We sell office workstations with two flat screens, and the stands that come with the screens take up too much desk.
We need a dual monitor arm that carries both screens from one fixing point on the desk.

1. Screens: two, from 10 to 27 inches, up to 620 mm wide and 8 kg each. The centre of gravity lies up to 25 mm in front of the mounting face. Two of the widest must fit side by side, in line and at one height.
2. Screen interface: VESA MIS-D, M4 holes on 75 mm and 100 mm squares.
3. Either screen can be drawn forward until its mounting face is at least 340 mm in front of the fixing point.
4. Screen centres can be set anywhere from 100 to 380 mm above the desk. This is done a few times a year, with one hand tool.
5. Each screen tilts at least 75° up and down and turns between landscape and portrait. It moves without tools and stays where it is put. Swinging an arm sideways takes no more than 40 N at the screen.
6. The user can reset the tilt's hold for lighter or heavier screens.
7. Desk: tops 12 to 34 mm thick, with one 12 mm hole that our fitter drills. No more than 110 mm across on the desk, and nothing more than 20 mm below it.
8. No permanent bend at 1.5 times the rated load.
9. One cable up to 7 mm thick is held along each arm.
10. Mass without screens: 5 kg at most.
11. Indoor office use.
12. Volume: 20,000 a year. Factory cost: 40 euros at most.

# The design

**What 8 kg does at full stretch**

I take 80 N per screen, and 120 N for the overload. With both arms straight forward, worse than the screens' width allows, each centre of gravity is 405 mm in front of the pole. The desk fixing then sees 2 × 80 × 0.405 = 65 N m. Each shoulder sees 80 × 0.405 = 32 N m.

The tilt axis lies 40 mm behind the screen's mounting face, so it must hold 80 × 0.065 = 5.2 N m.

**Choosing the layout**

| Question | Chosen | Alternative | Why it loses |
|---|---|---|---|
| Height | Collar clamped on a pole | Gas-spring arms | Springs and parallel links add cost to every arm, for a setting changed a few times a year |
| Carrying two arms | One collar, two shoulders | A collar per arm | Stacked collars put the arms at different heights; the screens must line up |
| Arm | Two links | One link | One link fixes the screens' depth for each screen width |
| Desk fixing | Bolt from below into the pole | Stud with a nut below | A stud long enough for a 34 mm top hangs 22 mm lower under a 12 mm one, about 39 mm in all |

The shoulders stand 46 mm either side of the pole. The links measure 185 and 110 mm between axes, so the wrist reaches 46 + 185 + 110 = 341 mm sideways. Two 620 mm screens need 310 mm. Forward reach is 185 + 110 + 45 + 40 = 380 mm.

**Pole, foot and desk bolt**

The pole is steel tube, 34.9 mm across with a 2 mm wall, and its cap tops out 450 mm above the desk. At 1.5 times the load it sees 97 N m on a section modulus of 1,610 mm³, or 60 MPa against a yield of 235.

The foot is 92 mm across and stands on a 90 mm rubber pad. Tipping about the pad's edge asks 65 / 0.045 = 1.4 kN of the M10 bolt. The bolt screws into a plug welded inside the pole, so spare length goes up the tube. Two set screws take up the socket's play.

**A collar that one key releases**

The 58 mm tall collar has a 35.3 mm bore, a 4 mm slit and an M8 screw with a trapped nut. At 5 N m the screw pulls 5 / (0.2 × 0.008) = 3.1 kN. I estimate that closing the ring takes 0.6 kN. The rest grips with 2 × 0.15 × 2.5 = 0.75 kN along the pole, against about 190 N of screens and arms.

Without a stop, a collar released at 380 mm would drop the screens 306 mm, down to the foot. So a stop ring sits under it, 20 mm tall, with the same screw and key. I estimate that closing it takes 0.8 kN, which leaves a grip of 2 × 0.15 × 2.3 = 0.69 kN at 5 N m. A fall of 30 mm then pushes it down by 190 × 30 / (690 - 190) = 11 mm. Its screw runs near the middle of a 10 mm wall, so I estimate that even 25 N m brings it to only 160 MPa, against a yield of 250.

**Upright joints that swing but don't sag**

Each barrel has two flanged acetal bushes on a 14.9 mm pin. The bushes' centres lie 25 mm apart, so the shoulder's 32 N m puts 1.3 kN on each. Over 15 × 10 mm that is 9 MPa.

A screw in the pin's end draws the joint together through a disc spring, set to 1,240 N. The spring is squeezed by 0.3 mm, so a few hundredths of wear cost only part of the drag. A plain screw would lose its preload.

At a friction of 0.15 the flanges give at most 2 × 0.15 × 1,240 × 0.0113 = 4.2 N m. The loaded bushes add 2.9 N m at the shoulder and 1.6 at the elbow. That makes at most 7.1 / 0.38 = 19 N and 5.8 / 0.195 = 30 N at the screen with the arm straight, and less where closing a fork takes some of the spring's force.

**The tilt needs more grip**

Here nylon friction discs replace the bushes. One spring at 1,240 N and a friction of 0.2 would hold 5.6 N m at best, before any loss in closing the yoke. I nest two springs and set the screw to 1,950 N. I estimate that the yoke takes a third, so 1,300 N reaches the discs. They hold 2 × 0.2 × 1,300 × 0.0113 = 5.9 N m, or 8.8 at a friction of 0.3. One cover comes off to reach the screw.

The screen plate turns on a shoulder rivet, which fixes its spring's squeeze.

**Few designs, many copies**

The cost aim leads me to repeat parts. One fork serves six places, one pin eight, one bush twelve and one cover twelve. At 20,000 products a year that is 120,000 forks and 240,000 bushes, which suits dies and moulds. Both links come from one square tube, 28.6 mm with a 1.5 mm wall. Cast links would need a die for each length.

| Pieces | Material | Process and what it asks |
|---|---|---|
| Pole, links, sleeves | Steel S235 | Stock tube, sawn or parted, welded, powder coated; links notched to fit the sleeves, sleeves reamed after welding |
| Foot, collar, knuckles | Aluminium A380 | Die cast: draft, cored hollows, machined seats |
| Stop ring | Aluminium 6082 T6 | Extruded with its slit, sawn, bored to size, drilled, tapped, deburred |
| Forks, screen plates | Steel DC01 | Progressive die: one thickness, rounded bends |
| Backing plate | Steel S235 | Blanked and pierced, zinc plated |
| Plug, pins, rivets | Steel C10C | Cold headed; plug and pins tapped |
| Bushes | Acetal | Injection moulded |
| Friction discs, cable clips | PA6 | Injection moulded |
| Fork covers | ABS | Injection moulded, with a slide for the snaps |
| Pole cap | TPE | Injection moulded; its ribs strip from the mould |
| Swivel washers, foot pad | PET, rubber | Die cut |

Bought parts are the screws, bolts, washers, clamp nut and disc springs.

**Building it, heads first**

1. Weld the plug into the pole, and a sleeve and a fork to each link. Ream the sleeves, then coat.
2. Press in the bushes and friction discs.
3. Rivet each screen plate to its yoke, with its spring and swivel washer.
4. Join the yokes to the knuckles, then shoulders, elbows and wrists. Set the drag and snap on covers and clips.
5. Press in the cap, stand the pole in the foot and tighten the set screws. Stick the pad under the foot and bolt through the desk.
6. Slide on the stop ring and then the collar, clamp both and screw on the screens.

**Check against the brief**

| Need | Verdict |
|---|---|
| 1. Two 620 mm screens in line | Met: 341 mm sideways, 310 needed |
| 2. VESA 75 and 100 | Met: 5 mm holes for M4 on both squares |
| 3. Forward reach 340 mm | Met: 380 mm |
| 4. Centres at 100 to 380 mm, one tool | Met: 94 to 418 mm, the lowest with the stop ring down on the foot; one 6 mm key for both clamps |
| 4. A clamp that bears its key | Missed: the collar yields at about 11 N m, and its M8 takes 25 |
| 5. Tilt and turning | Met with the arm unfolded: 90° each way in landscape and in portrait, 75° needed; rotation has no stop |
| 5. Stays put; 40 N sideways | Not shown: up to 30 N at the elbow by calculation with the arm straight, but 5.1 / 0.112 = 46 N with the wrist at its stop, so the upright joints' springs must be set lower, then tested |
| 6. Tilt can be reset | Met: 5 mm key under a cover |
| 7. Desk 12 to 34 mm, 12 mm hole | Met: the M10 bolt fills the plug's 12 mm of thread at both ends |
| 7. Room on and below the desk | Met: 92 mm across, 110 allowed; 15.3 mm below, 20 allowed |
| 8. 1.5 times the load | Not shown: the load puts about 105 MPa on the elbow fork's back, against a yield of 140 or more, and drawing the fork shut adds to that. The 650 N I estimate for closing the yoke puts 650 × 23.5 / 51 = 300 MPa on its back, so the forks' play, sheet or steel must change before a test |
| 9. 7 mm cable | To be tested: it must push through a 5.5 mm mouth |
| 10. 5 kg | To be weighed: about 4.3 kg estimated |
| 11. Indoor use | Met: the steel parts we make are painted or zinc plated, apart from masked seats and threads |
| 12. 40 euros | Not costed, which must be done before release; friction joints, repeated parts and stock tube serve it |

These weak spots stay open:

- **Tilt margin.** At a friction of 0.2 the tilt has 13% in hand. Holding 8 N m there would take about 2.4 kN in the screw. The discs' friction and the yoke's share must be measured before the setting is fixed.
- **Clamp torque.** The collar's clamp screw must stay hand-tight. I estimate that 11 N m brings the collar beside the ears to about 160 MPa, its yield, and that the M8's full 25 N m would bend it. A 9 mm wall in place of 5.9 would bear that, at about 130 MPa, but it takes about three times the force to close, and it pushes the screw's head into the path of the inner links. Before release, wall, ears and screw must be worked out together and the collar tested at 25 N m, since a broken one would drop both screens. The model doesn't have this stronger collar.
- **Height changes.** Nothing balances the load, so someone must support the screens meanwhile. The stop ring is drawn 30 mm under the collar, set for a step down. Reset in such steps, it keeps a fall to about 40 mm, its own slip included. Stopping that fall still loads the arms with about 690 / 190 = 3.6 times the weight, which can bend the forks, so they must be checked after one. Fingers must stay out of the gap, and between changes the ring belongs right under the collar. That care doesn't remove the hazard: a device that carries the load during a change, such as a spring under the collar, must be worked out, and the model has none yet.
- **Droop.** Play of 0.1 mm in the bushes lets a screen droop by about 2 mm, and the pins' play in forks and lugs adds to it. The whole sum must be worked out for both arms, since the screens must hang at one height.
- **Folded arms.** With screens on, the arms must unfold before the joints can use their full travel.

design.py (build123d, millimetres) builds the pieces and their assembly, and ends with product, the parts list, where each made piece names the folder of its shop programs. Its other words: bodies: what moves as one, the first standing still; joins: how the copies of a body hold; joints: a tree, each at 0 in the pose drawn; stops: copies that meet at the end of a range; order: each copy with the way it comes from, and how far; show: about six seconds of the product at work; stands: false if it is held, hung or bolted down; mounted: what a wall, door or bench holds; hosted: borne by the machine named in part_of; part_of: the larger machine; carries: the load of its use; yearly: how many are made in a year; spec: the ratings, loads, sizes and flows of such a product.

FILE: design.py
"""Dual monitor arm on a through-desk pole. The screens face -x; the right arm is on -y."""
from math import asin, atan2, degrees, hypot, radians, tan
from types import SimpleNamespace

from build123d import *


INCH = 25.4

# Pole and foot; heights count from the top of the desk
HEIGHT, POLE_D, LID_T = 450, 1.375 * INCH, 2.5
POLE_WALL, POLE_Z = 2, 9
POLE_BORE = POLE_D - 2 * POLE_WALL
POLE_L = HEIGHT - LID_T - POLE_Z
SEAT_D, SOCKET_D = 35.3, 35.5  # the pole's seats in collar, stop ring and foot, with room for its paint and tolerance
LID_WALL, LID_SPIGOT, LID_RIB, LID_RIBS, LID_PITCH = 1.8, 14, 0.4, 3, 3.5  # the ribs stand LID_RIB over the bore
PLUG_D, PLUG_T, PLUG_BOSS, PLUG_H, PLUG_RECESS = POLE_BORE - 0.2, 4, 18, 12, 3
FOOT_D, FOOT_TOP_D, FOOT_H, FOOT_RIM = 92, 42, 45, 9
FOOT_WALL, FOOT_RIBS, FOOT_RIB_T, FOOT_WELL = 3.5, 8, 3, 28
SET_D, SET_L, SET_Z, SET_FACE, SET_NOTCH, SET_ANGLES = 6, 8, 34, 26, 9, (90, 180)  # set screws
PAD_D, PAD_HOLE, PAD_T = 90, 30, 1

# Fixing through the desk; the bolt takes desks of 10 to 38 mm
DESK_T, DESK_BOLT, DESK_BOLT_L, DESK_BOLT_HEAD, DESK_HOLE = 18, 10, 70, 6.4, 11
BACKING_L, BACKING_W, BACKING_T = 90, 50, INCH / 4
DESK_WASHER_T, WAVE_T = 2, 0.5

# Pivots and tilt: a barrel turns on a pin, and a screw in the pin draws the cheeks onto its flanges through a disc spring, which sets the drag
SLEEVE_D, SLEEVE_L = 1.25 * INCH, 32
SLEEVE_BORE, PIN_HOLE, PUNCH_PLAY = 23, 15, 0.1  # reamed sizes, and what a punched hole has more
PIN_D, PIN_L, PIN_FLATS, PIN_TIP, PIN_HEAD, PIN_HEAD_T = PIN_HOLE - 0.1, 40.5, 13, 3.5, 19, 4
BOLT, BOLT_L, BOLT_CORE, THREAD_L, CORE_L = 8, 16, 6.8, 19, 24
BUSH_PRESS, BUSH_L, FLANGE_D, FLANGE_T, LEAD_IN = 0.1, 8.5, 30, 1.5, 0.6
BUSH_D, BUSH_BORE = SLEEVE_BORE + BUSH_PRESS, PIN_HOLE + BUSH_PRESS  # as moulded; pressing it in closes the bore to PIN_HOLE
SPRING_T, PIVOT_SPRING_H, TILT_SPRING_H, RIVET_SPRING_H = 1, 1.2, 1.27, 1.75
PIVOT_SPRING, RIVET_SPRING = (18, 8.2, SPRING_T, PIVOT_SPRING_H), (34, 12.3, 1.25, RIVET_SPRING_H)  # outside, hole, thickness and fitted height
TILT_SPRING, TILT_STACK = (*PIVOT_SPRING[:3], TILT_SPRING_H), SPRING_T + TILT_SPRING_H  # a tilt bears the screen's weight, and has two such springs nested
BARREL = SLEEVE_L + 2 * FLANGE_T  # over its flanges
FORK_PLAY, LUG_PLAY = 0.4, 0.1  # a barrel slides in by hand, past the paint of a fork; the screw then closes this play
GAP, LUG_GAP = BARREL + FORK_PLAY, BARREL + LUG_PLAY

# Forks and their covers; heights count from the middle of the joint
FORK_T, FORK_R, FORK_W, FORK_BACK = 3.04, 2, 33, 25  # the sheet is 11 gauge
CHEEK = GAP / 2 + FORK_T
COVER_W, COVER_BACK, COVER_LOW, COVER_TOP, COVER_EDGE = 36.2, 26, 15.5, 26.5, 2
DOME_D, DOME_RIM, DOME_TOP = 30, 29, 32.5
COVER_WALL, BARB, BARB_X, BARB_L, SNAP_PLAY = 1.4, 0.35, 5, 7, 0.3  # a barb has SNAP_PLAY for paint and tolerance
HOOK_W, HOOK_H, HOOK_PLAY = 26, 3.5, 0.2  # the part of the back wall that reaches behind the fork's bend
BARB_Z = GAP / 2 - SNAP_PLAY

# Links and cable clips
TUBE, TUBE_R, INNER_L, OUTER_L, INNER_CLIP, OUTER_CLIP = 1.125 * INCH, 2.5, 185, 110, 86, 50
TUBE_WALL, TUBE_START = 1.5, 8
CLIP_W, CLIP_H, CLIP_L, CLIP_BASE, CLIP_WALL = 20, 15, 12, 24, 2
CLIP_STRAP, CLIP_MOUTH, CLIP_CURL, CLIP_RAMP = 1.6, 5.5, 2.2, 30  # for cables to 8 mm
SLOT_L, SLOT_W, SLOT_R, PEG_L, PEG_H, PEG_BARB = 10, 8, 2, 6, 11, 0.45

# Collar
SHOULDER, COLLAR_D, COLLAR_H = 46, 47, 58
EAR_W, EAR_END, EAR_BLEND, SLIT, CLAMP_X, CLAMP_HOLE, CLAMP_L = 18, 39, 12, 4, 28, 8.5, 35
WASHER_D, WASHER_T, CLAMP_PAD = 16, 1.6, 4
TRAP_H, TRAP_WALL, NUT_POCKET = 4, 2.4, 13.2
LUG_START, LUG_W, LUG_CROWN, LUG_SLOPE, LUG_EDGE, LUG_BLEND, HEAD_POCKET = 5, 37, 16, 16, 5, 2.5, 18.4
LUG_TOP = 28
LUG_ROOT, ROOT_GAP, ROOT_RISE = 29, 32.8, 0.4  # the lugs are as cast up to LUG_ROOT and faced beyond it
HEAD_FLOOR, PIN_FLOOR, STOP_W, STOP_T = 22, 20.5, 24, 4

# Stop ring; it is drawn RING_STEP under the collar, set for a step down
RING_D, RING_H, RING_W, RING_END, RING_X, RING_STEP = 56, 20, 43, 35, 25, 30

# Head
KNUCKLE_L, NECK_W, NECK_H = 45, 29, 28
KNUCKLE_WALL, DISC_T, DISC_HUB = 3, (BARREL - NECK_W) / 2, 5
PLATE, PLATE_T, PLATE_BEND, PLATE_CORNER, WING_W = 115, 2.28, 1.5, 5, 28  # the sheet is 13 gauge
BRIDGE_W, BRIDGE_H, BRIDGE_RISE = 55, 58, 11
VESA, VESA_HOLE, VESA_SCREW, VESA_SCREW_L = (75, 100), 5, 4, 10  # VESA MIS-D
RIVET_HEAD, RIVET_HEAD_T, RIVET_SHOULDER, RIVET_HOLE, RIVET_TAIL, RIVET_SET, RIVET_SET_T = 20, 3, 12, 12.4, 8.4, 12, 2.5
SWIVEL_D, SWIVEL_T = 31.5, 1.5
RIVET_STEP = RIVET_SPRING_H + PLATE_T + SWIVEL_T
BRIDGE_TOP = BRIDGE_RISE + PLATE_T
BRIDGE_X = FORK_BACK + SWIVEL_T  # tilt axis to bridge
SCREEN_W, SCREEN_H, SCREEN_T, BEZEL = 440, 390, 14, 18

ARM_Z = 369
RING_Z = ARM_Z - COLLAR_H / 2 - RING_STEP - RING_H
POSE = {"right": (-1, 264, 194, 168), "left": (1, 95, 188, 185)}

BOTTOM = (Align.CENTER, Align.CENTER, Align.MIN)
TOP = (Align.CENTER, Align.CENTER, Align.MAX)
FLIP = Rot(180, 0, 0)


def up(z):
    return Pos(0, 0, z)


def down(z):
    """Upside down, z below the origin."""
    return FLIP * up(z)


def ring(outer, hole, thickness):
    with BuildPart() as disc:
        Cylinder(outer / 2, thickness, align=BOTTOM)
        Hole(hole / 2)
    return disc.part


def tongue(width, back, corner=0):
    """Outline with a round nose about the origin and a square end toward -x."""
    with BuildSketch() as outline:
        Circle(width / 2)
        Rectangle(back, width, align=(Align.MAX, Align.CENTER))
        if corner:
            fillet(outline.vertices().group_by(Axis.X)[0], corner)
    return outline.sketch


def make_pole():
    with BuildPart() as pole:
        with BuildSketch():
            Circle(POLE_D / 2)
            Circle(POLE_BORE / 2, mode=Mode.SUBTRACT)
        extrude(amount=POLE_L)
    return pole.part


def make_pole_plug():
    """Flanged nut for the desk bolt"""
    with BuildPart() as plug:
        Cylinder(PLUG_D / 2, PLUG_T, align=BOTTOM)
        Cylinder(PLUG_BOSS / 2, PLUG_H, align=BOTTOM)
        fillet(plug.edges().filter_by(GeomType.CIRCLE), 0.5)
        Hole(DESK_BOLT / 2)
    return plug.part


def make_pole_cap():
    """Soft plug; its ribs are drawn as moulded, and the pole's bore squeezes them."""
    crest, spigot = POLE_BORE / 2 + LID_RIB, POLE_BORE / 2 - LID_RIB
    with BuildPart() as cap:
        with BuildSketch(Plane.XZ) as section:
            Polygon((0, 0), (spigot - LID_WALL, 0), (spigot - LID_WALL + 0.2, -LID_SPIGOT), (spigot - 0.3, -LID_SPIGOT), (spigot, 0),
                    (POLE_D / 2, 0), (POLE_D / 2, LID_T), (0, LID_T), align=None)
            fillet(section.vertices().sort_by_distance((POLE_D / 2, LID_T))[0], 1.5)
            fillet(section.vertices().sort_by_distance((spigot - LID_WALL, 0))[0], 0.6)
            with Locations([(crest, -LID_PITCH * k) for k in range(1, LID_RIBS + 1)]):
                Polygon((0, 0), (-1.2, 0.3), (-1.2, -2.4), (0, -1.2), align=None)
        revolve(axis=Axis.Z)
    return cap.part


def make_foot(tapped=True):
    """A cone over a socket, hollow and ribbed beneath; z = 0 is the desk."""
    r, top, socket = FOOT_D / 2, FOOT_TOP_D / 2, SOCKET_D / 2 + FOOT_WALL
    with BuildPart() as hollow:
        with BuildSketch(Plane.XZ) as section:
            Polygon((socket - 0.5, PAD_T), (r - FOOT_WALL, PAD_T), (r - FOOT_WALL - 0.5, FOOT_RIM - 1), (socket + 0.6, FOOT_H - 7), align=None)
            fillet(section.vertices().sort_by(Axis.Y)[-1], 1.2)
        revolve(axis=Axis.Z)
        with BuildSketch(Plane.XY.offset(FOOT_H)):
            with PolarLocations(r / 2, FOOT_RIBS):
                Rectangle(r - 12, FOOT_RIB_T + 1.5)
        extrude(amount=-FOOT_H, taper=1.2, mode=Mode.SUBTRACT)
        fillet([e for e in hollow.edges(Select.LAST) if e.center().Z > PAD_T + 0.1 and e.geom_type != GeomType.CIRCLE], 0.8)
        with BuildSketch(Plane.XY.offset(SET_Z - SET_NOTCH / 2 - FOOT_RIB_T)):  # bosses for the set screws
            with Locations([Rot(0, 0, angle) * Pos(r / 2, 0) for angle in SET_ANGLES]):
                Rectangle(r - 12, SET_NOTCH + 4)
        extrude(amount=FOOT_H / 2, taper=-3, mode=Mode.SUBTRACT)
    with BuildPart() as foot:
        with BuildSketch(Plane.XZ) as section:
            Polygon((DESK_HOLE / 2 + 0.3, PAD_T + 3), (FOOT_WELL / 2, PAD_T + 3), (FOOT_WELL / 2 + 1, PAD_T), (r, PAD_T), (r - 0.3, FOOT_RIM), (top, FOOT_H),
                    (SOCKET_D / 2, FOOT_H), (SOCKET_D / 2, POLE_Z), (FOOT_WELL / 2, POLE_Z), (FOOT_WELL / 2 - 1, POLE_Z - 1), (DESK_HOLE / 2, POLE_Z - 1), align=None)
            fillet([v for v in section.vertices() if v.X > top - 0.1 and v.Y > PAD_T + 1], 1.5)
        revolve(axis=Axis.Z)
        add(hollow, mode=Mode.SUBTRACT)
        for angle in SET_ANGLES:  # notches and threads for the set screws
            with BuildSketch(Plane.XY.offset(SET_Z - SET_NOTCH / 2)):
                with PolarLocations(SET_FACE + 5, 1, angle):
                    RectangleRounded(10, SET_NOTCH, 1)
            extrude(amount=FOOT_H, taper=-2, mode=Mode.SUBTRACT)
            if tapped:
                with Locations(Rot(0, 0, angle) * Pos(0, 0, SET_Z) * Rot(0, 90, 0)):
                    Cylinder(SET_D / 2, r, align=BOTTOM, mode=Mode.SUBTRACT)
    return foot.part


def make_foot_pad():
    """Self-adhesive"""
    return ring(PAD_D, PAD_HOLE, PAD_T)


def make_backing_plate():
    """Flat on the underside of the desk"""
    with BuildPart() as plate:
        with BuildSketch():
            SlotOverall(BACKING_L, BACKING_W)
        extrude(amount=BACKING_T)
        Hole(DESK_HOLE / 2)
    return plate.part


def make_collar():
    """A slit ring with two ears, and a pair of domed lugs for each arm."""
    with BuildPart() as lug:
        with BuildSketch(Plane.XY.offset(LUG_GAP / 2 - LUG_EDGE)):
            add(Pos(0, SHOULDER) * Rot(0, 0, 90) * tongue(LUG_W, SHOULDER - LUG_START))
        extrude(amount=LUG_TOP, taper=2)
        with BuildSketch(Plane.YZ):
            Polygon((SHOULDER, 0), (SHOULDER, LUG_TOP), (SHOULDER - LUG_CROWN / 2, LUG_TOP), (-LUG_CROWN / 2, LUG_TOP - SHOULDER * tan(radians(LUG_SLOPE))), (-LUG_CROWN / 2, 0), align=None)
        revolve(axis=Axis((0, SHOULDER, 0), (0, 0, 1)), mode=Mode.INTERSECT)
        fillet([e for e in lug.edges().filter_by(GeomType.LINE, reverse=True) if LUG_GAP / 2 < e.center().Z < LUG_TOP - 1 and e.center().Y > 2 * LUG_START], LUG_EDGE)
        with BuildSketch(Plane.YZ):
            Polygon((0, 0), (2 * SHOULDER, 0), (2 * SHOULDER, LUG_GAP / 2), (LUG_ROOT, LUG_GAP / 2), (LUG_ROOT, ROOT_GAP / 2 + ROOT_RISE), (0, ROOT_GAP / 2), align=None)
        extrude(amount=LUG_W, both=True, mode=Mode.SUBTRACT)
    with BuildSketch() as band:
        Circle(COLLAR_D / 2)
        RectangleRounded(EAR_END, EAR_W, 2, align=(Align.MIN, Align.CENTER))
        fillet([v for v in band.vertices() if abs(hypot(v.X, v.Y) - COLLAR_D / 2) < 0.01 and v.X > 0], EAR_BLEND)
    with BuildPart() as collar:
        with BuildSketch() as middle:
            add(band.sketch)
            with GridLocations(STOP_W - STOP_T, 0, 2, 1):  # ribs that stop the links
                for turn in (0, 180):
                    Trapezoid(STOP_T + 2, LUG_ROOT, 88, rotation=turn, align=(Align.CENTER, Align.MIN))
            fillet([v for v in middle.vertices() if abs(v.X) < STOP_W / 2 + STOP_T and 0 < abs(v.Y) < COLLAR_D / 2], 1)
        extrude(amount=LUG_GAP / 2)
        with BuildPart() as rim:
            extrude(up(LUG_GAP / 2) * band.sketch, amount=(COLLAR_H - LUG_GAP) / 2)
            draft(rim.faces().filter_by(Plane.XY, reverse=True), Plane.XY.offset(LUG_GAP / 2), 1.5)
        fillet(collar.edges().group_by(Axis.Z)[-1], 0.8)
        add([lug.part, lug.part.rotate(Axis.Z, 180)])
        fillet(collar.edges(Select.NEW), LUG_BLEND)
        with BuildSketch():
            Rectangle(EAR_END + 1, SLIT, align=(Align.MIN, Align.CENTER))
        extrude(amount=COLLAR_H, taper=-1, mode=Mode.SUBTRACT)
        mirror(about=Plane.XY)
        with BuildSketch(Plane.XZ.offset(EAR_W / 2 - 2)):  # a flat seat for the washer, over the blend
            with Locations((CLAMP_X, 0)):
                Circle(WASHER_D / 2 + 0.5)
        extrude(amount=CLAMP_PAD + 2, taper=3)
        for wall, sunk, mode in ((TRAP_WALL, 2, Mode.ADD), (0, 0, Mode.SUBTRACT)):  # the trap of the clamp nut
            with BuildSketch(Plane.XZ.offset(sunk - EAR_W / 2)):
                with Locations((CLAMP_X, 0)):
                    RegularPolygon(NUT_POCKET / 2 + wall, 6, major_radius=False, rotation=30)
            extrude(amount=-TRAP_H - sunk, taper=2 if wall else -2, mode=mode)
        Hole(SEAT_D / 2)
        for end in (up, down):
            with Locations(end(COLLAR_H / 2)):
                Cone(SEAT_D / 2, SEAT_D / 2 + LEAD_IN, LEAD_IN, align=TOP, mode=Mode.SUBTRACT)
        with Locations((0, SHOULDER), (0, -SHOULDER)):
            Hole(PIN_HOLE / 2)
        with BuildSketch(Plane.XY.offset(HEAD_FLOOR)):
            with GridLocations(0, 2 * SHOULDER, 1, 2):
                Circle(HEAD_POCKET / 2)
        extrude(amount=LUG_TOP - HEAD_FLOOR + 1, taper=-3, mode=Mode.SUBTRACT)
        with BuildSketch(Plane.XY.offset(-PIN_FLOOR)):  # traps for the heads of the pins
            with GridLocations(0, 2 * SHOULDER, 1, 2):
                RegularPolygon(PIN_HEAD / 2 + 0.1, 6, major_radius=False)
        extrude(amount=PIN_FLOOR - LUG_TOP - 1, taper=-2, mode=Mode.SUBTRACT)
        with Locations(Pos(CLAMP_X, 0, 0) * Rot(90, 0, 0)):
            Hole(CLAMP_HOLE / 2)
    return collar.part


def make_stop_ring():
    """A slice of an extrusion, bored to size; its screw passes the slit into a thread, near the middle of the wall."""
    with BuildPart() as stop:
        with BuildSketch():
            Circle(RING_D / 2)
            RectangleRounded(RING_END, RING_W, 3, align=(Align.MIN, Align.CENTER))
            Circle(SEAT_D / 2, mode=Mode.SUBTRACT)
            Rectangle(RING_END + 1, SLIT, align=(Align.MIN, Align.CENTER), mode=Mode.SUBTRACT)
        extrude(amount=RING_H)
        with Locations(Pos(RING_X, 0, RING_H / 2) * Rot(90, 0, 0)):
            Hole(BOLT / 2)
            Cylinder(CLAMP_HOLE / 2, RING_W, align=BOTTOM, mode=Mode.SUBTRACT)
    return stop.part


def make_sleeve():
    """Welded into the notch of a link, from which it stands out far enough for a fillet all round; it takes two bushes."""
    with BuildPart() as sleeve:
        Cylinder(SLEEVE_D / 2, SLEEVE_L)
        Hole(SLEEVE_BORE / 2)
    return sleeve.part


def make_pivot_pin():
    """The journal of a barrel, tapped for the pivot bolt; z = 0 is under its head. Flats key it in a fork, the head in a lug"""
    with BuildPart() as pin:
        Cylinder(PIN_D / 2, PIN_L, align=BOTTOM)
        chamfer(pin.edges().sort_by(Axis.Z)[-1], 0.4)
        with BuildSketch():
            RegularPolygon(PIN_HEAD / 2, 6, major_radius=False)
        extrude(amount=-PIN_HEAD_T)
        with Locations((0, 0, PIN_L)):
            with GridLocations(0, PIN_FLATS + 2, 1, 2):
                Box(PIN_D, 2, PIN_TIP, align=TOP, mode=Mode.SUBTRACT)
            CounterBoreHole(BOLT_CORE / 2, BOLT / 2, THREAD_L, CORE_L)
    return pin.part


def link(length, clip):
    """Square tube along x from a notch for the sleeve at the origin to the back of a fork."""
    with BuildPart() as tube:
        with BuildSketch(Plane.YZ.offset(TUBE_START)):
            RectangleRounded(TUBE, TUBE, TUBE_R)
            RectangleRounded(TUBE - 2 * TUBE_WALL, TUBE - 2 * TUBE_WALL, TUBE_R - TUBE_WALL, mode=Mode.SUBTRACT)
        extrude(amount=length - FORK_BACK - TUBE_START)
        Hole(SLEEVE_D / 2)
        with BuildSketch():
            with Locations((clip, 0)):
                RectangleRounded(SLOT_L, SLOT_W, SLOT_R)
        extrude(amount=-TUBE, mode=Mode.SUBTRACT)
    return tube.part


def make_inner_link():
    return link(INNER_L, INNER_CLIP)


def make_outer_link():
    return link(OUTER_L, OUTER_CLIP)


def make_fork():
    """U-bracket about the pivot axis z; the hole in its back takes the rivet of a head, or vents a link."""
    with BuildPart() as fork:
        with BuildSketch(Plane.XZ):
            RectangleRounded(2 * FORK_BACK, 2 * CHEEK, FORK_R + FORK_T)
            RectangleRounded(2 * (FORK_BACK - FORK_T), GAP, FORK_R, mode=Mode.SUBTRACT)
        extrude(amount=FORK_W / 2, both=True)
        extrude(tongue(FORK_W, FORK_BACK), amount=CHEEK, both=True, mode=Mode.INTERSECT)
        for way in (-1, 1):  # the upper hole has flats for the pin
            with BuildSketch():
                Circle((PIN_HOLE + PUNCH_PLAY) / 2)
                if way > 0:
                    Rectangle(FORK_W, PIN_FLATS + 2 * PUNCH_PLAY, mode=Mode.INTERSECT)
            extrude(amount=way * CHEEK, mode=Mode.SUBTRACT)
        with Locations(Plane.YZ):
            Hole(RIVET_TAIL / 2)
    return fork.part

def make_fork_cover():
    """Shell with a domed cap, in the fork's coordinates; it snaps over the upper cheek and hooks behind the bend."""
    w, catch = COVER_WALL, FORK_W / 2 - BARB
    with BuildPart() as cover:
        for inset, mode in ((0, Mode.ADD), (w, Mode.SUBTRACT)):
            with BuildPart(mode=mode) as shell:
                with BuildSketch(Plane.XY.offset(COVER_LOW)):
                    add(tongue(COVER_W - 2 * inset, COVER_BACK - inset, 0 if inset else 1.5))
                extrude(amount=COVER_TOP - COVER_LOW - inset, taper=1)
                fillet(shell.edges().group_by(Axis.Z)[-1], COVER_EDGE - inset)
                with BuildSketch(Plane.XZ) as dome:
                    with BuildLine():
                        r = DOME_D / 2 - inset
                        Polyline((0, DOME_TOP - inset), (0, CHEEK), (r + 0.2, CHEEK), (r, DOME_RIM - inset * 0.7))
                        TangentArc((0, DOME_TOP - inset), (r, DOME_RIM - inset * 0.7), tangent=(1, 0))
                    make_face()
                    fillet(dome.vertices().sort_by_distance((r, DOME_RIM))[0], 0.8)
                revolve(axis=Axis.Z)
        with BuildSketch(Plane.YZ.offset(2 - COVER_BACK)):  # the back wall ends in the hook; a screwdriver fits the slots beside it
            inside = COVER_W / 2 - w
            Polygon((0, COVER_LOW - 1), (inside + 0.02, COVER_LOW - 1), (inside - 0.09, CHEEK), (HOOK_W / 2 + 0.2, CHEEK), (HOOK_W / 2, CHEEK - HOOK_H), (0, CHEEK - HOOK_H), align=None)
            mirror(about=Plane.YZ)
        extrude(amount=-3, taper=-1, mode=Mode.SUBTRACT)
        with Locations(Pos(FORK_R + FORK_T - FORK_BACK, 0, GAP / 2 - FORK_R) * Rot(90, 0, 0)):
            Cylinder(FORK_R + FORK_T + HOOK_PLAY, HOOK_W + 1, mode=Mode.SUBTRACT)
        with BuildSketch(Plane.YZ.offset(-BARB_X)):  # a barb under each edge of the cheek, which draws it onto a ledge; the lead-in is under 20 degrees
            side = COVER_W / 2 - w / 2
            Polygon((side, COVER_LOW), (inside, COVER_LOW), (catch, BARB_Z - 0.2), (catch, BARB_Z), (side, BARB_Z + 0.5), align=None)
            Polygon((side, CHEEK), (side, COVER_TOP - 1), (catch - 0.3, COVER_TOP - 1), (catch - 0.1, CHEEK), align=None)
            mirror(about=Plane.YZ)
        extrude(amount=-BARB_L)
        with BuildSketch(Plane.XY.offset(COVER_TOP - 1)):  # a rib on the cheek's nose
            with Locations((FORK_W / 2 - 0.5, 0)):
                Rectangle(3, 1.2)
        extrude(amount=CHEEK - COVER_TOP + 1, taper=1)
    return cover.part


def flanged(thickness, length):
    """A straight bush under a flange (z = 0); chamfers lead it into its barrel, and the barrel between the cheeks."""
    with BuildPart() as bush:
        Cylinder(FLANGE_D / 2, thickness, align=BOTTOM)
        Cylinder(BUSH_D / 2, length, align=TOP)
        rims = bush.edges().filter_by(GeomType.CIRCLE).sort_by(Axis.Z)
        chamfer([rims[0], rims[-1]], LEAD_IN)
        Hole(BUSH_BORE / 2)
    return bush.part


def make_bush():
    """Pressed in from each end of an upright barrel"""
    return flanged(FLANGE_T, BUSH_L)


def make_knuckle():
    """An upright barrel for the wrist and a level one for the tilt, joined by a cored neck."""
    r, w = SLEEVE_D / 2, KNUCKLE_WALL
    with BuildPart() as knuckle:
        with BuildSketch(Plane.XZ):
            Rectangle(KNUCKLE_L, NECK_H, align=(Align.MIN, Align.CENTER))
            with Locations((KNUCKLE_L, 0)):
                Circle(r)
        extrude(amount=NECK_W / 2, taper=1.5)
        mirror(about=Plane.XZ)
        with BuildPart(mode=Mode.SUBTRACT) as pocket:  # the neck is cored from below
            with BuildSketch(Plane.XY.offset(-NECK_H / 2)):
                with Locations((KNUCKLE_L / 2, 0)):
                    RectangleRounded(KNUCKLE_L - SLEEVE_D - 0.5, NECK_W - 2 * w, 2.5)
            extrude(amount=NECK_H - w, taper=2)
            fillet(pocket.edges().group_by(Axis.Z)[-1], 1)
        Cylinder(r, SLEEVE_L)
        Hole(SLEEVE_BORE / 2)
        with Locations(Pos(KNUCKLE_L, 0, 0) * Rot(90, 0, 0)):
            Hole(SLEEVE_BORE / 2)
    return knuckle.part


def make_friction_disc():
    """The brake of the tilt, fitted dry; its hub is pressed into the level barrel"""
    return flanged(DISC_T, DISC_HUB)

def make_swivel_washer():
    """Between screen plate and yoke"""
    return ring(SWIVEL_D, RIVET_HOLE, SWIVEL_T)


def make_screen_plate():
    """H-shaped, with VESA MIS-D 75 and 100 holes; the screen lies on z = 0 and x is upright."""
    b, t = BRIDGE_W / 2, PLATE_T
    with BuildPart() as plate:
        with BuildSketch(Plane.YZ) as section:
            Polygon((0, BRIDGE_RISE), (b - t, BRIDGE_RISE), (b - t, 0), (PLATE / 2, 0), (PLATE / 2, t), (b, t), (b, BRIDGE_TOP), (0, BRIDGE_TOP), align=None)
            for corners, radius in ((((b - t, BRIDGE_RISE), (b, t)), PLATE_BEND), (((b - t, 0), (b, BRIDGE_TOP)), PLATE_BEND + t)):
                fillet([section.vertices().sort_by_distance(c)[0] for c in corners], radius)
            mirror(about=Plane.YZ)
        extrude(amount=BRIDGE_H / 2, both=True)
        with BuildSketch():
            with GridLocations(0, PLATE - WING_W, 1, 2):
                RectangleRounded(PLATE, WING_W, PLATE_CORNER)
        extrude(amount=t)
        for pitch in VESA:
            with GridLocations(pitch, pitch, 2, 2):
                Hole(VESA_HOLE / 2)
        Hole(RIVET_HOLE / 2)
    return plate.part


def make_rivet():
    """Shoulder rivet as set; z = 0 is under its head"""
    with BuildPart() as rivet:
        Cylinder(RIVET_HEAD / 2, RIVET_HEAD_T, align=TOP)
        Cylinder(RIVET_SHOULDER / 2, RIVET_STEP, align=BOTTOM)
        Cylinder(RIVET_TAIL / 2, RIVET_STEP + FORK_T, align=BOTTOM)
        with Locations((0, 0, RIVET_STEP + FORK_T)):
            Cylinder(RIVET_SET / 2, RIVET_SET_T, align=BOTTOM)
        ends = rivet.edges().filter_by(GeomType.CIRCLE).sort_by(Axis.Z)
        fillet([ends[0], ends[-1]], 1)
    return rivet.part


def make_cable_clip():
    """An open loop under a base plate, with an arrowhead peg; z = 0 is the link's underside."""
    w, catch, hook = CLIP_WALL, SLOT_W / 2 + PEG_BARB, TUBE_WALL + SNAP_PLAY
    side, low = (CLIP_W - CLIP_STRAP) / 2 - 0.2, CLIP_STRAP / 2 - CLIP_H
    with BuildPart() as clip:
        with BuildSketch(Plane.YZ) as base:
            Rectangle(CLIP_W, w, align=(Align.CENTER, Align.MAX))
            chamfer(base.vertices().sort_by_distance((-CLIP_W, -w))[0], 1.2)
        extrude(amount=CLIP_BASE / 2, taper=0.6)
        with BuildSketch(Plane.YZ):  # the loop's end curls in as a ramp, so that a cable pushes it open
            with BuildLine():
                FilletPolyline((side, -w / 2), (side, low), (CLIP_CURL - side, low), radius=4.2)
                curl = JernArc((CLIP_CURL - side, low), (-1, 0), CLIP_CURL, CLIP_RAMP - 180)
                PolarLine(curl @ 1, -w - CLIP_MOUTH - CLIP_STRAP / 2 - (curl @ 1).Y, CLIP_RAMP, length_mode=LengthMode.VERTICAL)
                offset(amount=CLIP_STRAP / 2, side=Side.BOTH)
            make_face()
        extrude(amount=CLIP_L / 2, taper=1)
        with BuildSketch(Plane.YZ):
            Polygon((0, -1), (0.8, -1), (0.8, PEG_H - 3), (1.2, PEG_H - 3), (catch - 1.6, hook + 0.8), (catch - 1.6, 0.5), (SLOT_W / 2, 0.5), (SLOT_W / 2, hook),
                    (catch, hook), (catch, hook + 0.5), (1.4, PEG_H), (0, PEG_H), align=None)
            mirror(about=Plane.YZ)
        extrude(amount=PEG_L / 2)
        mirror(about=Plane.YZ)
    return clip.part


def make_screen_back():
    """The user's screen, which the product only holds"""
    with BuildPart() as back:
        Box(SCREEN_H - 2 * BEZEL, SCREEN_W - 2 * BEZEL, SCREEN_T - 2, align=TOP)
        with GridLocations(VESA[1], VESA[1], 2, 2):
            Hole(VESA_SCREW / 2, VESA_SCREW_L)
    return back.part


def make_screen_frame():
    """The rim of that screen"""
    with BuildPart() as frame:
        with BuildSketch():
            RectangleRounded(SCREEN_H, SCREEN_W, 3)
            Rectangle(SCREEN_H - 2 * BEZEL, SCREEN_W - 2 * BEZEL, mode=Mode.SUBTRACT)
        extrude(amount=-SCREEN_T)
    return frame.part


def screw(d, length, head_d, head_h, key):
    """Socket cap screw, or a set screw if it has no head."""
    with BuildPart() as part:
        Cylinder(d / 2, length, align=TOP)
        chamfer(part.edges().sort_by(Axis.Z)[0], 0.6)
        if head_h:
            Cylinder(head_d / 2, head_h, align=BOTTOM)
            chamfer(part.edges().sort_by(Axis.Z)[-1], 0.7)
        with BuildSketch(Plane.XY.offset(head_h)):
            RegularPolygon(key / 2, 6, major_radius=False)
        extrude(amount=-0.7 * key, mode=Mode.SUBTRACT)
    return part.part


def make_pivot_bolt():
    with BuildPart() as part:
        with BuildSketch(Plane.XZ):
            with BuildLine():
                Polyline((2.8, 4.4), (0, 4.4), (0, -BOLT_L), (BOLT / 2 - 0.6, -BOLT_L), (BOLT / 2, 0.6 - BOLT_L), (BOLT / 2, 0), (7, 0), (7, 0.66))
                ThreePointArc((7, 0.66), (5.3, 3), (2.8, 4.4))
            make_face()
        revolve(axis=Axis.Z)
        with BuildSketch(Plane.XY.offset(4.4)):
            RegularPolygon(2.5, 6, major_radius=False)
        extrude(amount=-3, mode=Mode.SUBTRACT)
    return part.part


def make_screen_screw():
    with BuildPart() as part:
        Cylinder(VESA_SCREW / 2, VESA_SCREW_L, align=TOP)
        Cylinder(4, 3.1, align=BOTTOM)
        fillet(part.edges().sort_by(Axis.Z)[-1], 1.7)
        with Locations((0, 0, 3.1)):
            Box(4, 1, 4, mode=Mode.SUBTRACT)
            Box(1, 4, 4, mode=Mode.SUBTRACT)
    return part.part


def make_desk_bolt():
    with BuildPart() as bolt:
        with BuildSketch():
            RegularPolygon(8, 6, major_radius=False)
        extrude(amount=DESK_BOLT_HEAD)
        Cylinder(DESK_BOLT / 2, DESK_BOLT_L, align=TOP)
    return bolt.part


def disc_spring(outer, hole, thickness, height):
    """Pressed to its fitted height; the outer rim stands on z = 0."""
    with BuildPart() as spring:
        with BuildSketch(Plane.XZ):
            Polygon((outer / 2, 0), (outer / 2, thickness), (hole / 2, height), (hole / 2, height - thickness), align=None)
        revolve(axis=Axis.Z)
    return spring.part


def make_clamp_nut():
    with BuildPart() as nut:
        with BuildSketch():
            RegularPolygon(6.5, 6, major_radius=False)
        extrude(amount=6.8)
        with Locations((0, 0, 6.8)):
            Cone(6.1, 5.2, 2.4, align=BOTTOM)
        Hole(BOLT / 2)
    return nut.part


def arm(side, inner_heading, outer_heading, head_heading):
    """The places of one arm's links and forks, from the shoulder outward; each barrel lies against the cheek on its pin's head."""
    a = SimpleNamespace()
    a.shoulder = COLLAR * Pos(0, side * SHOULDER, 0)
    a.inner = a.shoulder * up(-LUG_PLAY / 2) * Rot(0, 0, inner_heading)
    a.elbow = a.inner * Pos(INNER_L, 0, 0)
    a.outer = a.elbow * up(-FORK_PLAY / 2) * Rot(0, 0, outer_heading - inner_heading)
    a.wrist = a.outer * Pos(OUTER_L, 0, 0)
    a.knuckle = a.wrist * up(-FORK_PLAY / 2) * Rot(0, 0, head_heading - outer_heading)
    a.tilt = a.knuckle * Pos(KNUCKLE_L, 0, 0) * Rot(0, 0, 180) * Rot(90 * side, 0, 0)
    a.yoke = a.tilt * up(FORK_PLAY / 2)
    a.screen = a.knuckle * Pos(KNUCKLE_L + BRIDGE_X + BRIDGE_TOP, side * FORK_PLAY / 2, 0) * Rot(0, -90, 0)
    return a


DESK = up(DESK_BOLT_HEAD + WAVE_T + DESK_WASHER_T + BACKING_T + DESK_T)  # the desk's top; the bolt's head is the lowest point
UNDER_DESK = DESK * down(DESK_T)
COLLAR = DESK * up(ARM_Z)
CLAMP = COLLAR * Pos(CLAMP_X, 0, 0) * Rot(90, 0, 0)
RING = DESK * up(RING_Z)
RING_CLAMP = RING * Pos(RING_X, 0, RING_H / 2) * Rot(90, 0, 0)
ARMS = [arm(*pose) for pose in POSE.values()]
FORKS = [place for a in ARMS for place in (a.elbow, a.wrist, a.yoke)]
BARRELS = [place for a in ARMS for place in (a.inner, a.outer, a.knuckle)]
PIVOTS = [pivot for a in ARMS for pivot in (  # with the seats of pin and bolt; every fourth is a tilt
    (a.shoulder, PIN_FLOOR, HEAD_FLOOR + PIVOT_SPRING_H), *[(place, CHEEK, CHEEK + PIVOT_SPRING_H) for place in (a.elbow, a.wrist)], (a.yoke, CHEEK, CHEEK + TILT_STACK))]
VESA_HOLES = GridLocations(VESA[1], VESA[1], 2, 2).locations

if __name__ == "__main__":
    sleeve, inner_link, outer_link, fork, cover, bush = make_sleeve(), make_inner_link(), make_outer_link(), make_fork(), make_fork_cover(), make_bush()
    knuckle, disc, swivel_washer, plate, rivet, clip = make_knuckle(), make_friction_disc(), make_swivel_washer(), make_screen_plate(), make_rivet(), make_cable_clip()
    pin, screen_back, screen_frame, screen_screw = make_pivot_pin(), make_screen_back(), make_screen_frame(), make_screen_screw()
    bolt, set_screw, clamp_screw = make_pivot_bolt(), screw(SET_D, SET_L, 0, 0, 3), screw(BOLT, CLAMP_L, 13, 8, 6)
    pivot_spring, tilt_spring, rivet_spring = disc_spring(*PIVOT_SPRING), disc_spring(*TILT_SPRING), disc_spring(*RIVET_SPRING)
    assembly = Compound(children=[
        DESK * make_foot(),  # Foot-1
        DESK * make_foot_pad(),  # Foot pad-1
        DESK * up(POLE_Z) * make_pole(),  # Pole-1
        DESK * up(POLE_Z + PLUG_RECESS) * make_pole_plug(),  # Pole plug-1
        DESK * up(POLE_Z + POLE_L) * make_pole_cap(),  # Pole cap-1
        *[DESK * Rot(0, 0, angle) * Pos(POLE_D / 2 + SET_L, 0, SET_Z) * Rot(0, 90, 0) * set_screw for angle in SET_ANGLES],  # Set screw
        UNDER_DESK * make_backing_plate(),  # Backing plate-1
        UNDER_DESK * up(BACKING_T) * ring(20, 10.5, DESK_WASHER_T),  # Desk washer-1
        UNDER_DESK * up(BACKING_T + DESK_WASHER_T) * ring(20, 10.5, WAVE_T),  # Desk wave washer-1
        UNDER_DESK * up(BACKING_T + DESK_WASHER_T + WAVE_T) * make_desk_bolt(),  # Desk bolt-1
        COLLAR * make_collar(),  # Collar-1
        RING * make_stop_ring(),  # Stop ring-1
        *[place * clamp_screw for place in (CLAMP * up(EAR_W / 2 + CLAMP_PAD + WASHER_T), RING_CLAMP * up(RING_W / 2))],  # Clamp screw
        CLAMP * up(EAR_W / 2 + CLAMP_PAD) * ring(WASHER_D, 8.4, WASHER_T),  # Clamp washer-1
        CLAMP * down(EAR_W / 2) * Rot(0, 0, 30) * make_clamp_nut(),  # Clamp nut-1
        *[place * sleeve for a in ARMS for place in (a.inner, a.outer)],  # Sleeve
        *[a.inner * inner_link for a in ARMS],  # Inner link
        *[a.outer * outer_link for a in ARMS],  # Outer link
        *[a.knuckle * knuckle for a in ARMS],  # Knuckle
        *[place * fork for place in FORKS],  # Fork
        *[place * end(0) * cover for place in FORKS for end in (up, down)],  # Fork cover
        *[place * end(SLEEVE_L / 2) * bush for place in BARRELS for end in (up, down)],  # Bush
        *[a.tilt * end(NECK_W / 2) * disc for a in ARMS for end in (up, down)],  # Friction disc
        *[place * up(-under) * pin for place, under, _ in PIVOTS],  # Pivot pin
        *[place * up(over - PIVOT_SPRING_H) * pivot_spring for k, (place, _, over) in enumerate(PIVOTS, 1) if k % 4],  # Pivot spring
        *[a.yoke * up(z) * tilt_spring for a in ARMS for z in (CHEEK, CHEEK + SPRING_T)],  # Tilt spring
        *[place * up(over) * bolt for place, _, over in PIVOTS],  # Pivot bolt
        *[a.screen * plate for a in ARMS],  # Screen plate
        *[a.screen * up(BRIDGE_TOP) * swivel_washer for a in ARMS],  # Swivel washer
        *[a.screen * down(-BRIDGE_RISE) * rivet_spring for a in ARMS],  # Rivet spring
        *[a.screen * up(BRIDGE_RISE - RIVET_SPRING_H) * rivet for a in ARMS],  # Rivet
        *[place * Pos(x, 0, -TUBE / 2) * clip for a in ARMS for place, x in ((a.inner, INNER_CLIP), (a.outer, OUTER_CLIP))],  # Cable clip
        *[a.screen * screen_back for a in ARMS],  # Screen back
        *[a.screen * screen_frame for a in ARMS],  # Screen frame
        *[a.screen * hole * up(PLATE_T) * screen_screw for a in ARMS for hole in VESA_HOLES],  # Screen screw
    ])


def made(name, material, finish, **more):
    return {name: {"folder": name.lower().replace(" ", "_"), "material": material, "finish": finish, **more}}


def pair(name, k):
    """The k-th two copies of a piece."""
    return [f"{name}-{2 * k - 1}", f"{name}-{2 * k}"]


def axis(place):
    return {"at": list(place.position), "axis": list(place.z_axis.direction)}


def put(name, place, travel):
    """A step of assembly: one copy, or a list of them, comes in along the z axis of a place; a negative travel comes from below."""
    way = place.z_axis.direction * (1 if travel > 0 else -1)
    return {"put": name if isinstance(name, list) else [name], "from": list(way), "travel": abs(travel)}


def both_ends(names, place):
    return [put(names[0], place, 20), put(names[1], place, -20)]


def covered_fork(k):
    return [f"Fork-{k}", *pair("Fork cover", k)]


def pivot(k):
    """What stands still with the fork or lugs of the k-th pivot."""
    springs = [f"Pivot spring-{k - k // 4}"] if k % 4 else pair("Tilt spring", k // 4)
    return [f"Pivot pin-{k}", *springs, f"Pivot bolt-{k}"]


def bolt_up(k):
    place, (pin, *springs, bolt) = PIVOTS[k - 1][0], pivot(k)
    return [put(pin, place, -50), *[put(name, place, 10) for name in springs], put(bolt, place, 25)]


def cover_up(k):
    return both_ends(pair("Fork cover", k), FORKS[k - 1])


def swing(reach, half_width, passing):
    """How far a bar of the width `passing` turns each way until its side meets an edge behind the pivot."""
    return 180 - degrees(atan2(half_width, reach) + asin(passing / 2 / hypot(half_width, reach)))


SWING = {"shoulder": swing(SHOULDER - LUG_ROOT, STOP_W / 2, TUBE), "elbow": swing(FORK_BACK - FORK_T, FORK_W / 2, TUBE),
         "wrist": swing(FORK_BACK - FORK_T, FORK_W / 2, NECK_W), "tilt": swing(BRIDGE_X, BRIDGE_H / 2, 2 * COVER_TOP)}
ALONG = Rot(0, 90, 0)
BLACK, SPRING_STEEL = {"finish": "blackened steel"}, {"material": "spring steel", "finish": "blackened steel"}
SCREEN = {"bought": "flat screen 21 inch", "material": "ABS", "prop": True}  # the user's own, and screwed on: its four M4 threads are drawn as plain holes

bodies = {"stand": [], "collar": ["Collar-1", "Clamp screw-1", "Clamp washer-1", "Clamp nut-1"], "stop ring": ["Stop ring-1", "Clamp screw-2"]}
joins = [["Pole plug-1", "Pole-1", "weld"], ["Pole cap-1", "Pole-1", "press"], ["Foot pad-1", "Foot-1", "glue"]]  # all welds are MIG; the pad is self-adhesive
joints = [{"name": "collar", "type": "turn-slide", "on": "stand", "moves": "collar", **axis(COLLAR), "comes_out": True,
           "range": [z + COLLAR_H / 2 - ARM_Z for z in (RING_Z + RING_H, HEIGHT)], "holds_by": ["Collar-1", "Pole-1"]},
          # the collar comes down to the stop ring, wherever that is set, and the ring down to the foot
          {"name": "stop ring", "type": "turn-slide", "on": "stand", "moves": "stop ring", **axis(RING),
           "range": [FOOT_H - RING_Z, RING_STEP], "holds_by": ["Stop ring-1", "Pole-1"]}]
stops, arm_steps, screen_steps = [], [], []

for n, (a, (hand, (side, inner_heading, outer_heading, head_heading))) in enumerate(zip(ARMS, POSE.items()), 1):
    shoulder, elbow, wrist, tilt = range(4 * n - 3, 4 * n + 1)  # the numbers of this arm's pivots
    elbow_fork, wrist_fork, yoke = range(3 * n - 2, 3 * n + 1)  # and of its forks
    inner, outer, neck, vesa = (f"{name}-{n}" for name in ("Inner link", "Outer link", "Knuckle", "Screen plate"))
    sleeves, clips, discs = (pair(name, n) for name in ("Sleeve", "Cable clip", "Friction disc"))
    bushes = [pair("Bush", k) for k in (elbow_fork, wrist_fork, yoke)]  # at shoulder, elbow and wrist
    screen, screen_screws = [f"Screen back-{n}", f"Screen frame-{n}"], pair("Screen screw", 2 * n - 1) + pair("Screen screw", 2 * n)

    bodies["collar"] += pivot(shoulder)
    bodies[f"{hand} inner"] = [inner, sleeves[0], clips[0], *bushes[0], *covered_fork(elbow_fork), *pivot(elbow)]
    bodies[f"{hand} outer"] = [outer, sleeves[1], clips[1], *bushes[1], *covered_fork(wrist_fork), *pivot(wrist)]
    bodies[f"{hand} knuckle"] = [neck, *bushes[2], *discs]
    bodies[f"{hand} yoke"] = [*covered_fork(yoke), *pivot(tilt), *[f"{name}-{n}" for name in ("Rivet", "Swivel washer", "Rivet spring")]]
    bodies[f"{hand} plate"] = [vesa, *screen, *screen_screws]

    joins += [[name, barrel, "press"] for barrel, names in zip((*sleeves, neck, neck), (*bushes, discs)) for name in names]
    joins += [[name, f"Fork-{k}", "snap"] for k in (elbow_fork, wrist_fork, yoke) for name in pair("Fork cover", k)]
    joins.append([f"Rivet-{n}", f"Fork-{yoke}", "stake"])

    # Each joint swings evenly about the straight arm; with screens on, the arms first unfold to make room.
    straight = {"shoulder": 180 - 90 * side - inner_heading, "elbow": inner_heading - outer_heading, "wrist": outer_heading - head_heading, "tilt": 0}
    elbow_out, wrist_out = ({f"{hand} {name}": straight[name]} for name in ("elbow", "wrist"))
    other_back = {f"{other} shoulder": 60 * side for other in POSE if other != hand}
    for name, on, moves, place, holds, meets, after in (
            ("shoulder", "collar", "inner", a.inner, [bushes[0][1], "Collar-1"], [[inner, "Collar-1"]] * 2, other_back | elbow_out | wrist_out),
            ("elbow", f"{hand} inner", "outer", a.elbow, [bushes[1][1], f"Fork-{elbow_fork}"], [[outer, f"Fork-{elbow_fork}"]] * 2, other_back | wrist_out),
            ("wrist", f"{hand} outer", "knuckle", a.wrist, [bushes[2][1], f"Fork-{wrist_fork}"], [[neck, f"Fork-{wrist_fork}"]] * 2, elbow_out),
            ("tilt", f"{hand} knuckle", "yoke", a.yoke, [discs[1], f"Fork-{yoke}"], [[vesa, cover] for cover in pair("Fork cover", wrist_fork)[::side]], elbow_out | wrist_out)):
        ends = [round(straight[name] + way * SWING[name], 1) for way in (-1, 1)]
        joints.append({"name": f"{hand} {name}", "type": "hinge", "on": on, "moves": f"{hand} {moves}", **axis(place), "range": ends, "holds_by": holds, "after": after})
        stops += [{"joint": f"{hand} {name}", "at": end, "between": between} for end, between in zip(ends, meets)]
    joints.append({"name": f"{hand} rotation", "type": "hinge", "on": f"{hand} yoke", "moves": f"{hand} plate", **axis(a.screen),
                   "holds_by": [f"Swivel washer-{n}", vesa], "after": elbow_out | wrist_out})

    # Sleeve and fork are welded to the link all round. Reaming and paint follow the welds.
    for tube, barrel, linings, hook, k, place in zip((inner, outer), sleeves, bushes, clips, (elbow_fork, wrist_fork), (a.inner, a.outer)):
        joins += [[barrel, tube, "weld"], [f"Fork-{k}", tube, "weld"], [hook, tube, "snap"]]
        arm_steps.append({"group": f"{tube} welded", "steps": [{"put": [tube]}, put(barrel, place * ALONG, -30), put(f"Fork-{k}", place * ALONG, 30), put(hook, place, -20), *both_ends(linings, place)]})
    arm_steps += [
        {"group": f"{hand} plate and yoke", "steps": [{"put": [f"Rivet-{n}"]}, *[put(name, a.screen, 20) for name in (f"Rivet spring-{n}", vesa, f"Swivel washer-{n}", f"Fork-{yoke}")]]},
        {"group": f"{hand} head", "steps": [
            {"put": [neck]}, *both_ends(bushes[2], a.knuckle), *both_ends(discs, a.yoke), put(f"@{hand} plate and yoke", a.knuckle * ALONG, 50), *bolt_up(tilt), *cover_up(yoke)]},
        put(f"@{inner} welded", Rot(-90 * side, 0, 0), 50), *bolt_up(shoulder),
        put(f"@{outer} welded", a.elbow * ALONG, 50), *bolt_up(elbow), *cover_up(elbow_fork),
        put(f"@{hand} head", a.wrist * ALONG, 50), *bolt_up(wrist), *cover_up(wrist_fork)]
    screen_steps += [put(screen, a.screen, -30), put(screen_screws, a.screen, 15)]

spread = {"right elbow": 80, "right wrist": -68, "left elbow": -112, "left wrist": 105}
product = {
    "name": "Dual monitor arm",
    "yearly": 20000,
    "part_of": "workstation with two flat screens",  # an accessory, sold by itself; the screens own the threads of its screen screws
    "pieces": {
        **made("Foot", "aluminium A380", "black paint"),
        **made("Foot pad", "rubber", "black rubber"),
        **made("Pole", "mild steel S235", "black paint"),
        **made("Pole plug", "cold-heading steel C10C", "black paint"),
        **made("Pole cap", "TPE", "black plastic"),
        **made("Backing plate", "mild steel S235", "zinc steel"),
        **made("Collar", "aluminium A380", "black paint"),
        **made("Stop ring", "aluminium 6082 T6", "black paint"),
        **made("Sleeve", "mild steel S235", "black paint"),
        **made("Inner link", "mild steel S235", "black paint"),
        **made("Outer link", "mild steel S235", "black paint"),
        **made("Fork", "steel DC01", "black paint"),
        **made("Fork cover", "ABS", "#2a2a2d plastic"),
        **made("Bush", "acetal (POM)", "black plastic"),
        **made("Pivot pin", "cold-heading steel C10C", "zinc steel"),
        **made("Knuckle", "aluminium A380", "black paint"),
        **made("Friction disc", "PA6", "black plastic"),
        **made("Swivel washer", "PET", "black plastic"),
        **made("Screen plate", "steel DC01", "black paint"),
        **made("Rivet", "cold-heading steel C10C", "zinc steel", set=True),
        **made("Cable clip", "PA6", "black plastic"),
        "Set screw": {"bought": f"ISO4026 M{SET_D}x{SET_L}", **BLACK},
        "Desk bolt": {"bought": f"ISO4017 M{DESK_BOLT}x{DESK_BOLT_L}"},
        "Desk washer": {"bought": f"ISO7089 M{DESK_BOLT}"},
        "Desk wave washer": {"bought": f"DIN137 M{DESK_BOLT}"},
        "Clamp screw": {"bought": f"ISO4762 M{BOLT}x{CLAMP_L}", **BLACK},
        "Clamp washer": {"bought": f"ISO7089 M{BOLT}", **BLACK},
        "Clamp nut": {"bought": f"ISO10511 M{BOLT}", **BLACK},
        "Pivot bolt": {"bought": f"ISO7380 M{BOLT}x{BOLT_L} with nylon locking patch"},
        "Pivot spring": {"bought": "disc spring DIN 2093 18 x 8.2 x 1, free height 1.5, 1240 N", **SPRING_STEEL},  # as set
        "Tilt spring": {"bought": "disc spring DIN 2093 18 x 8.2 x 1, free height 1.5, 975 N", **SPRING_STEEL},  # the same part, as set in a nested pair
        "Rivet spring": {"bought": "disc spring DIN 2093 34 x 12.3 x 1.25, free height 2.35, 1490 N", **SPRING_STEEL},  # paint adds 300 N; the rotation holds 5 to 6 N m
        "Screen screw": {"bought": f"ISO7045 M{VESA_SCREW}x{VESA_SCREW_L}", "hosted": True, **BLACK},  # they come with the arm, and go into the threads of the screens
        "Screen frame": {**SCREEN, "finish": "#3c3c3e plastic", "grams": 500},
        "Screen back": {**SCREEN, "finish": "#b8b8b8 plastic", "grams": 3000},
    },
    "bodies": bodies,
    "joins": joins,
    "joints": joints,
    "stops": stops,
    "order": [
        {"put": ["Foot-1"]}, put("Foot pad-1", DESK, -10),
        {"group": "pole", "steps": [{"put": ["Pole-1"]}, put("Pole plug-1", DESK, -25), put("Pole cap-1", DESK, 15)]}, put("@pole", DESK, 50),
        *[put(f"Set screw-{k}", Rot(0, 0, angle) * ALONG, 20) for k, angle in enumerate(SET_ANGLES, 1)],
        *[put(name, UNDER_DESK, 80) for name in ("Backing plate-1", "Desk washer-1", "Desk wave washer-1", "Desk bolt-1")],
        {"group": "stop ring", "steps": [{"put": ["Stop ring-1"]}, put("Clamp screw-2", RING_CLAMP, 35)]}, put("@stop ring", DESK, 180),
        {"group": "arms", "steps": [{"put": ["Collar-1"]}, put("Clamp washer-1", CLAMP, 10), put("Clamp screw-1", CLAMP, 35), put("Clamp nut-1", CLAMP, -20), *arm_steps]},
        put("@arms", DESK, 130), *screen_steps],

    "show": [{"move": {"collar.slide": -RING_STEP}, "seconds": 1},
             {"move": spread, "seconds": 1.5},
             {"move": {"right rotation": 90, "left tilt": -20}, "seconds": 1.2},
             {"move": {"right rotation": 0, "left tilt": 0}, "seconds": 1},
             {"move": dict.fromkeys([*spread, "collar.slide"], 0), "seconds": 1.5}],
    "carries": [{"on": [f"Screen plate-{n}"], "newtons": 80} for n in (1, 2)],
    "stands": False,
    "mounted": ["Foot pad-1", "Foot-1", "Backing plate-1"],  # the desk bolt clamps the desk between them; the desk is not drawn
    "spec": {"mates": [[f"Screen plate-{n}", f"VESA {pitch}"] for n in (1, 2) for pitch in VESA]},
}
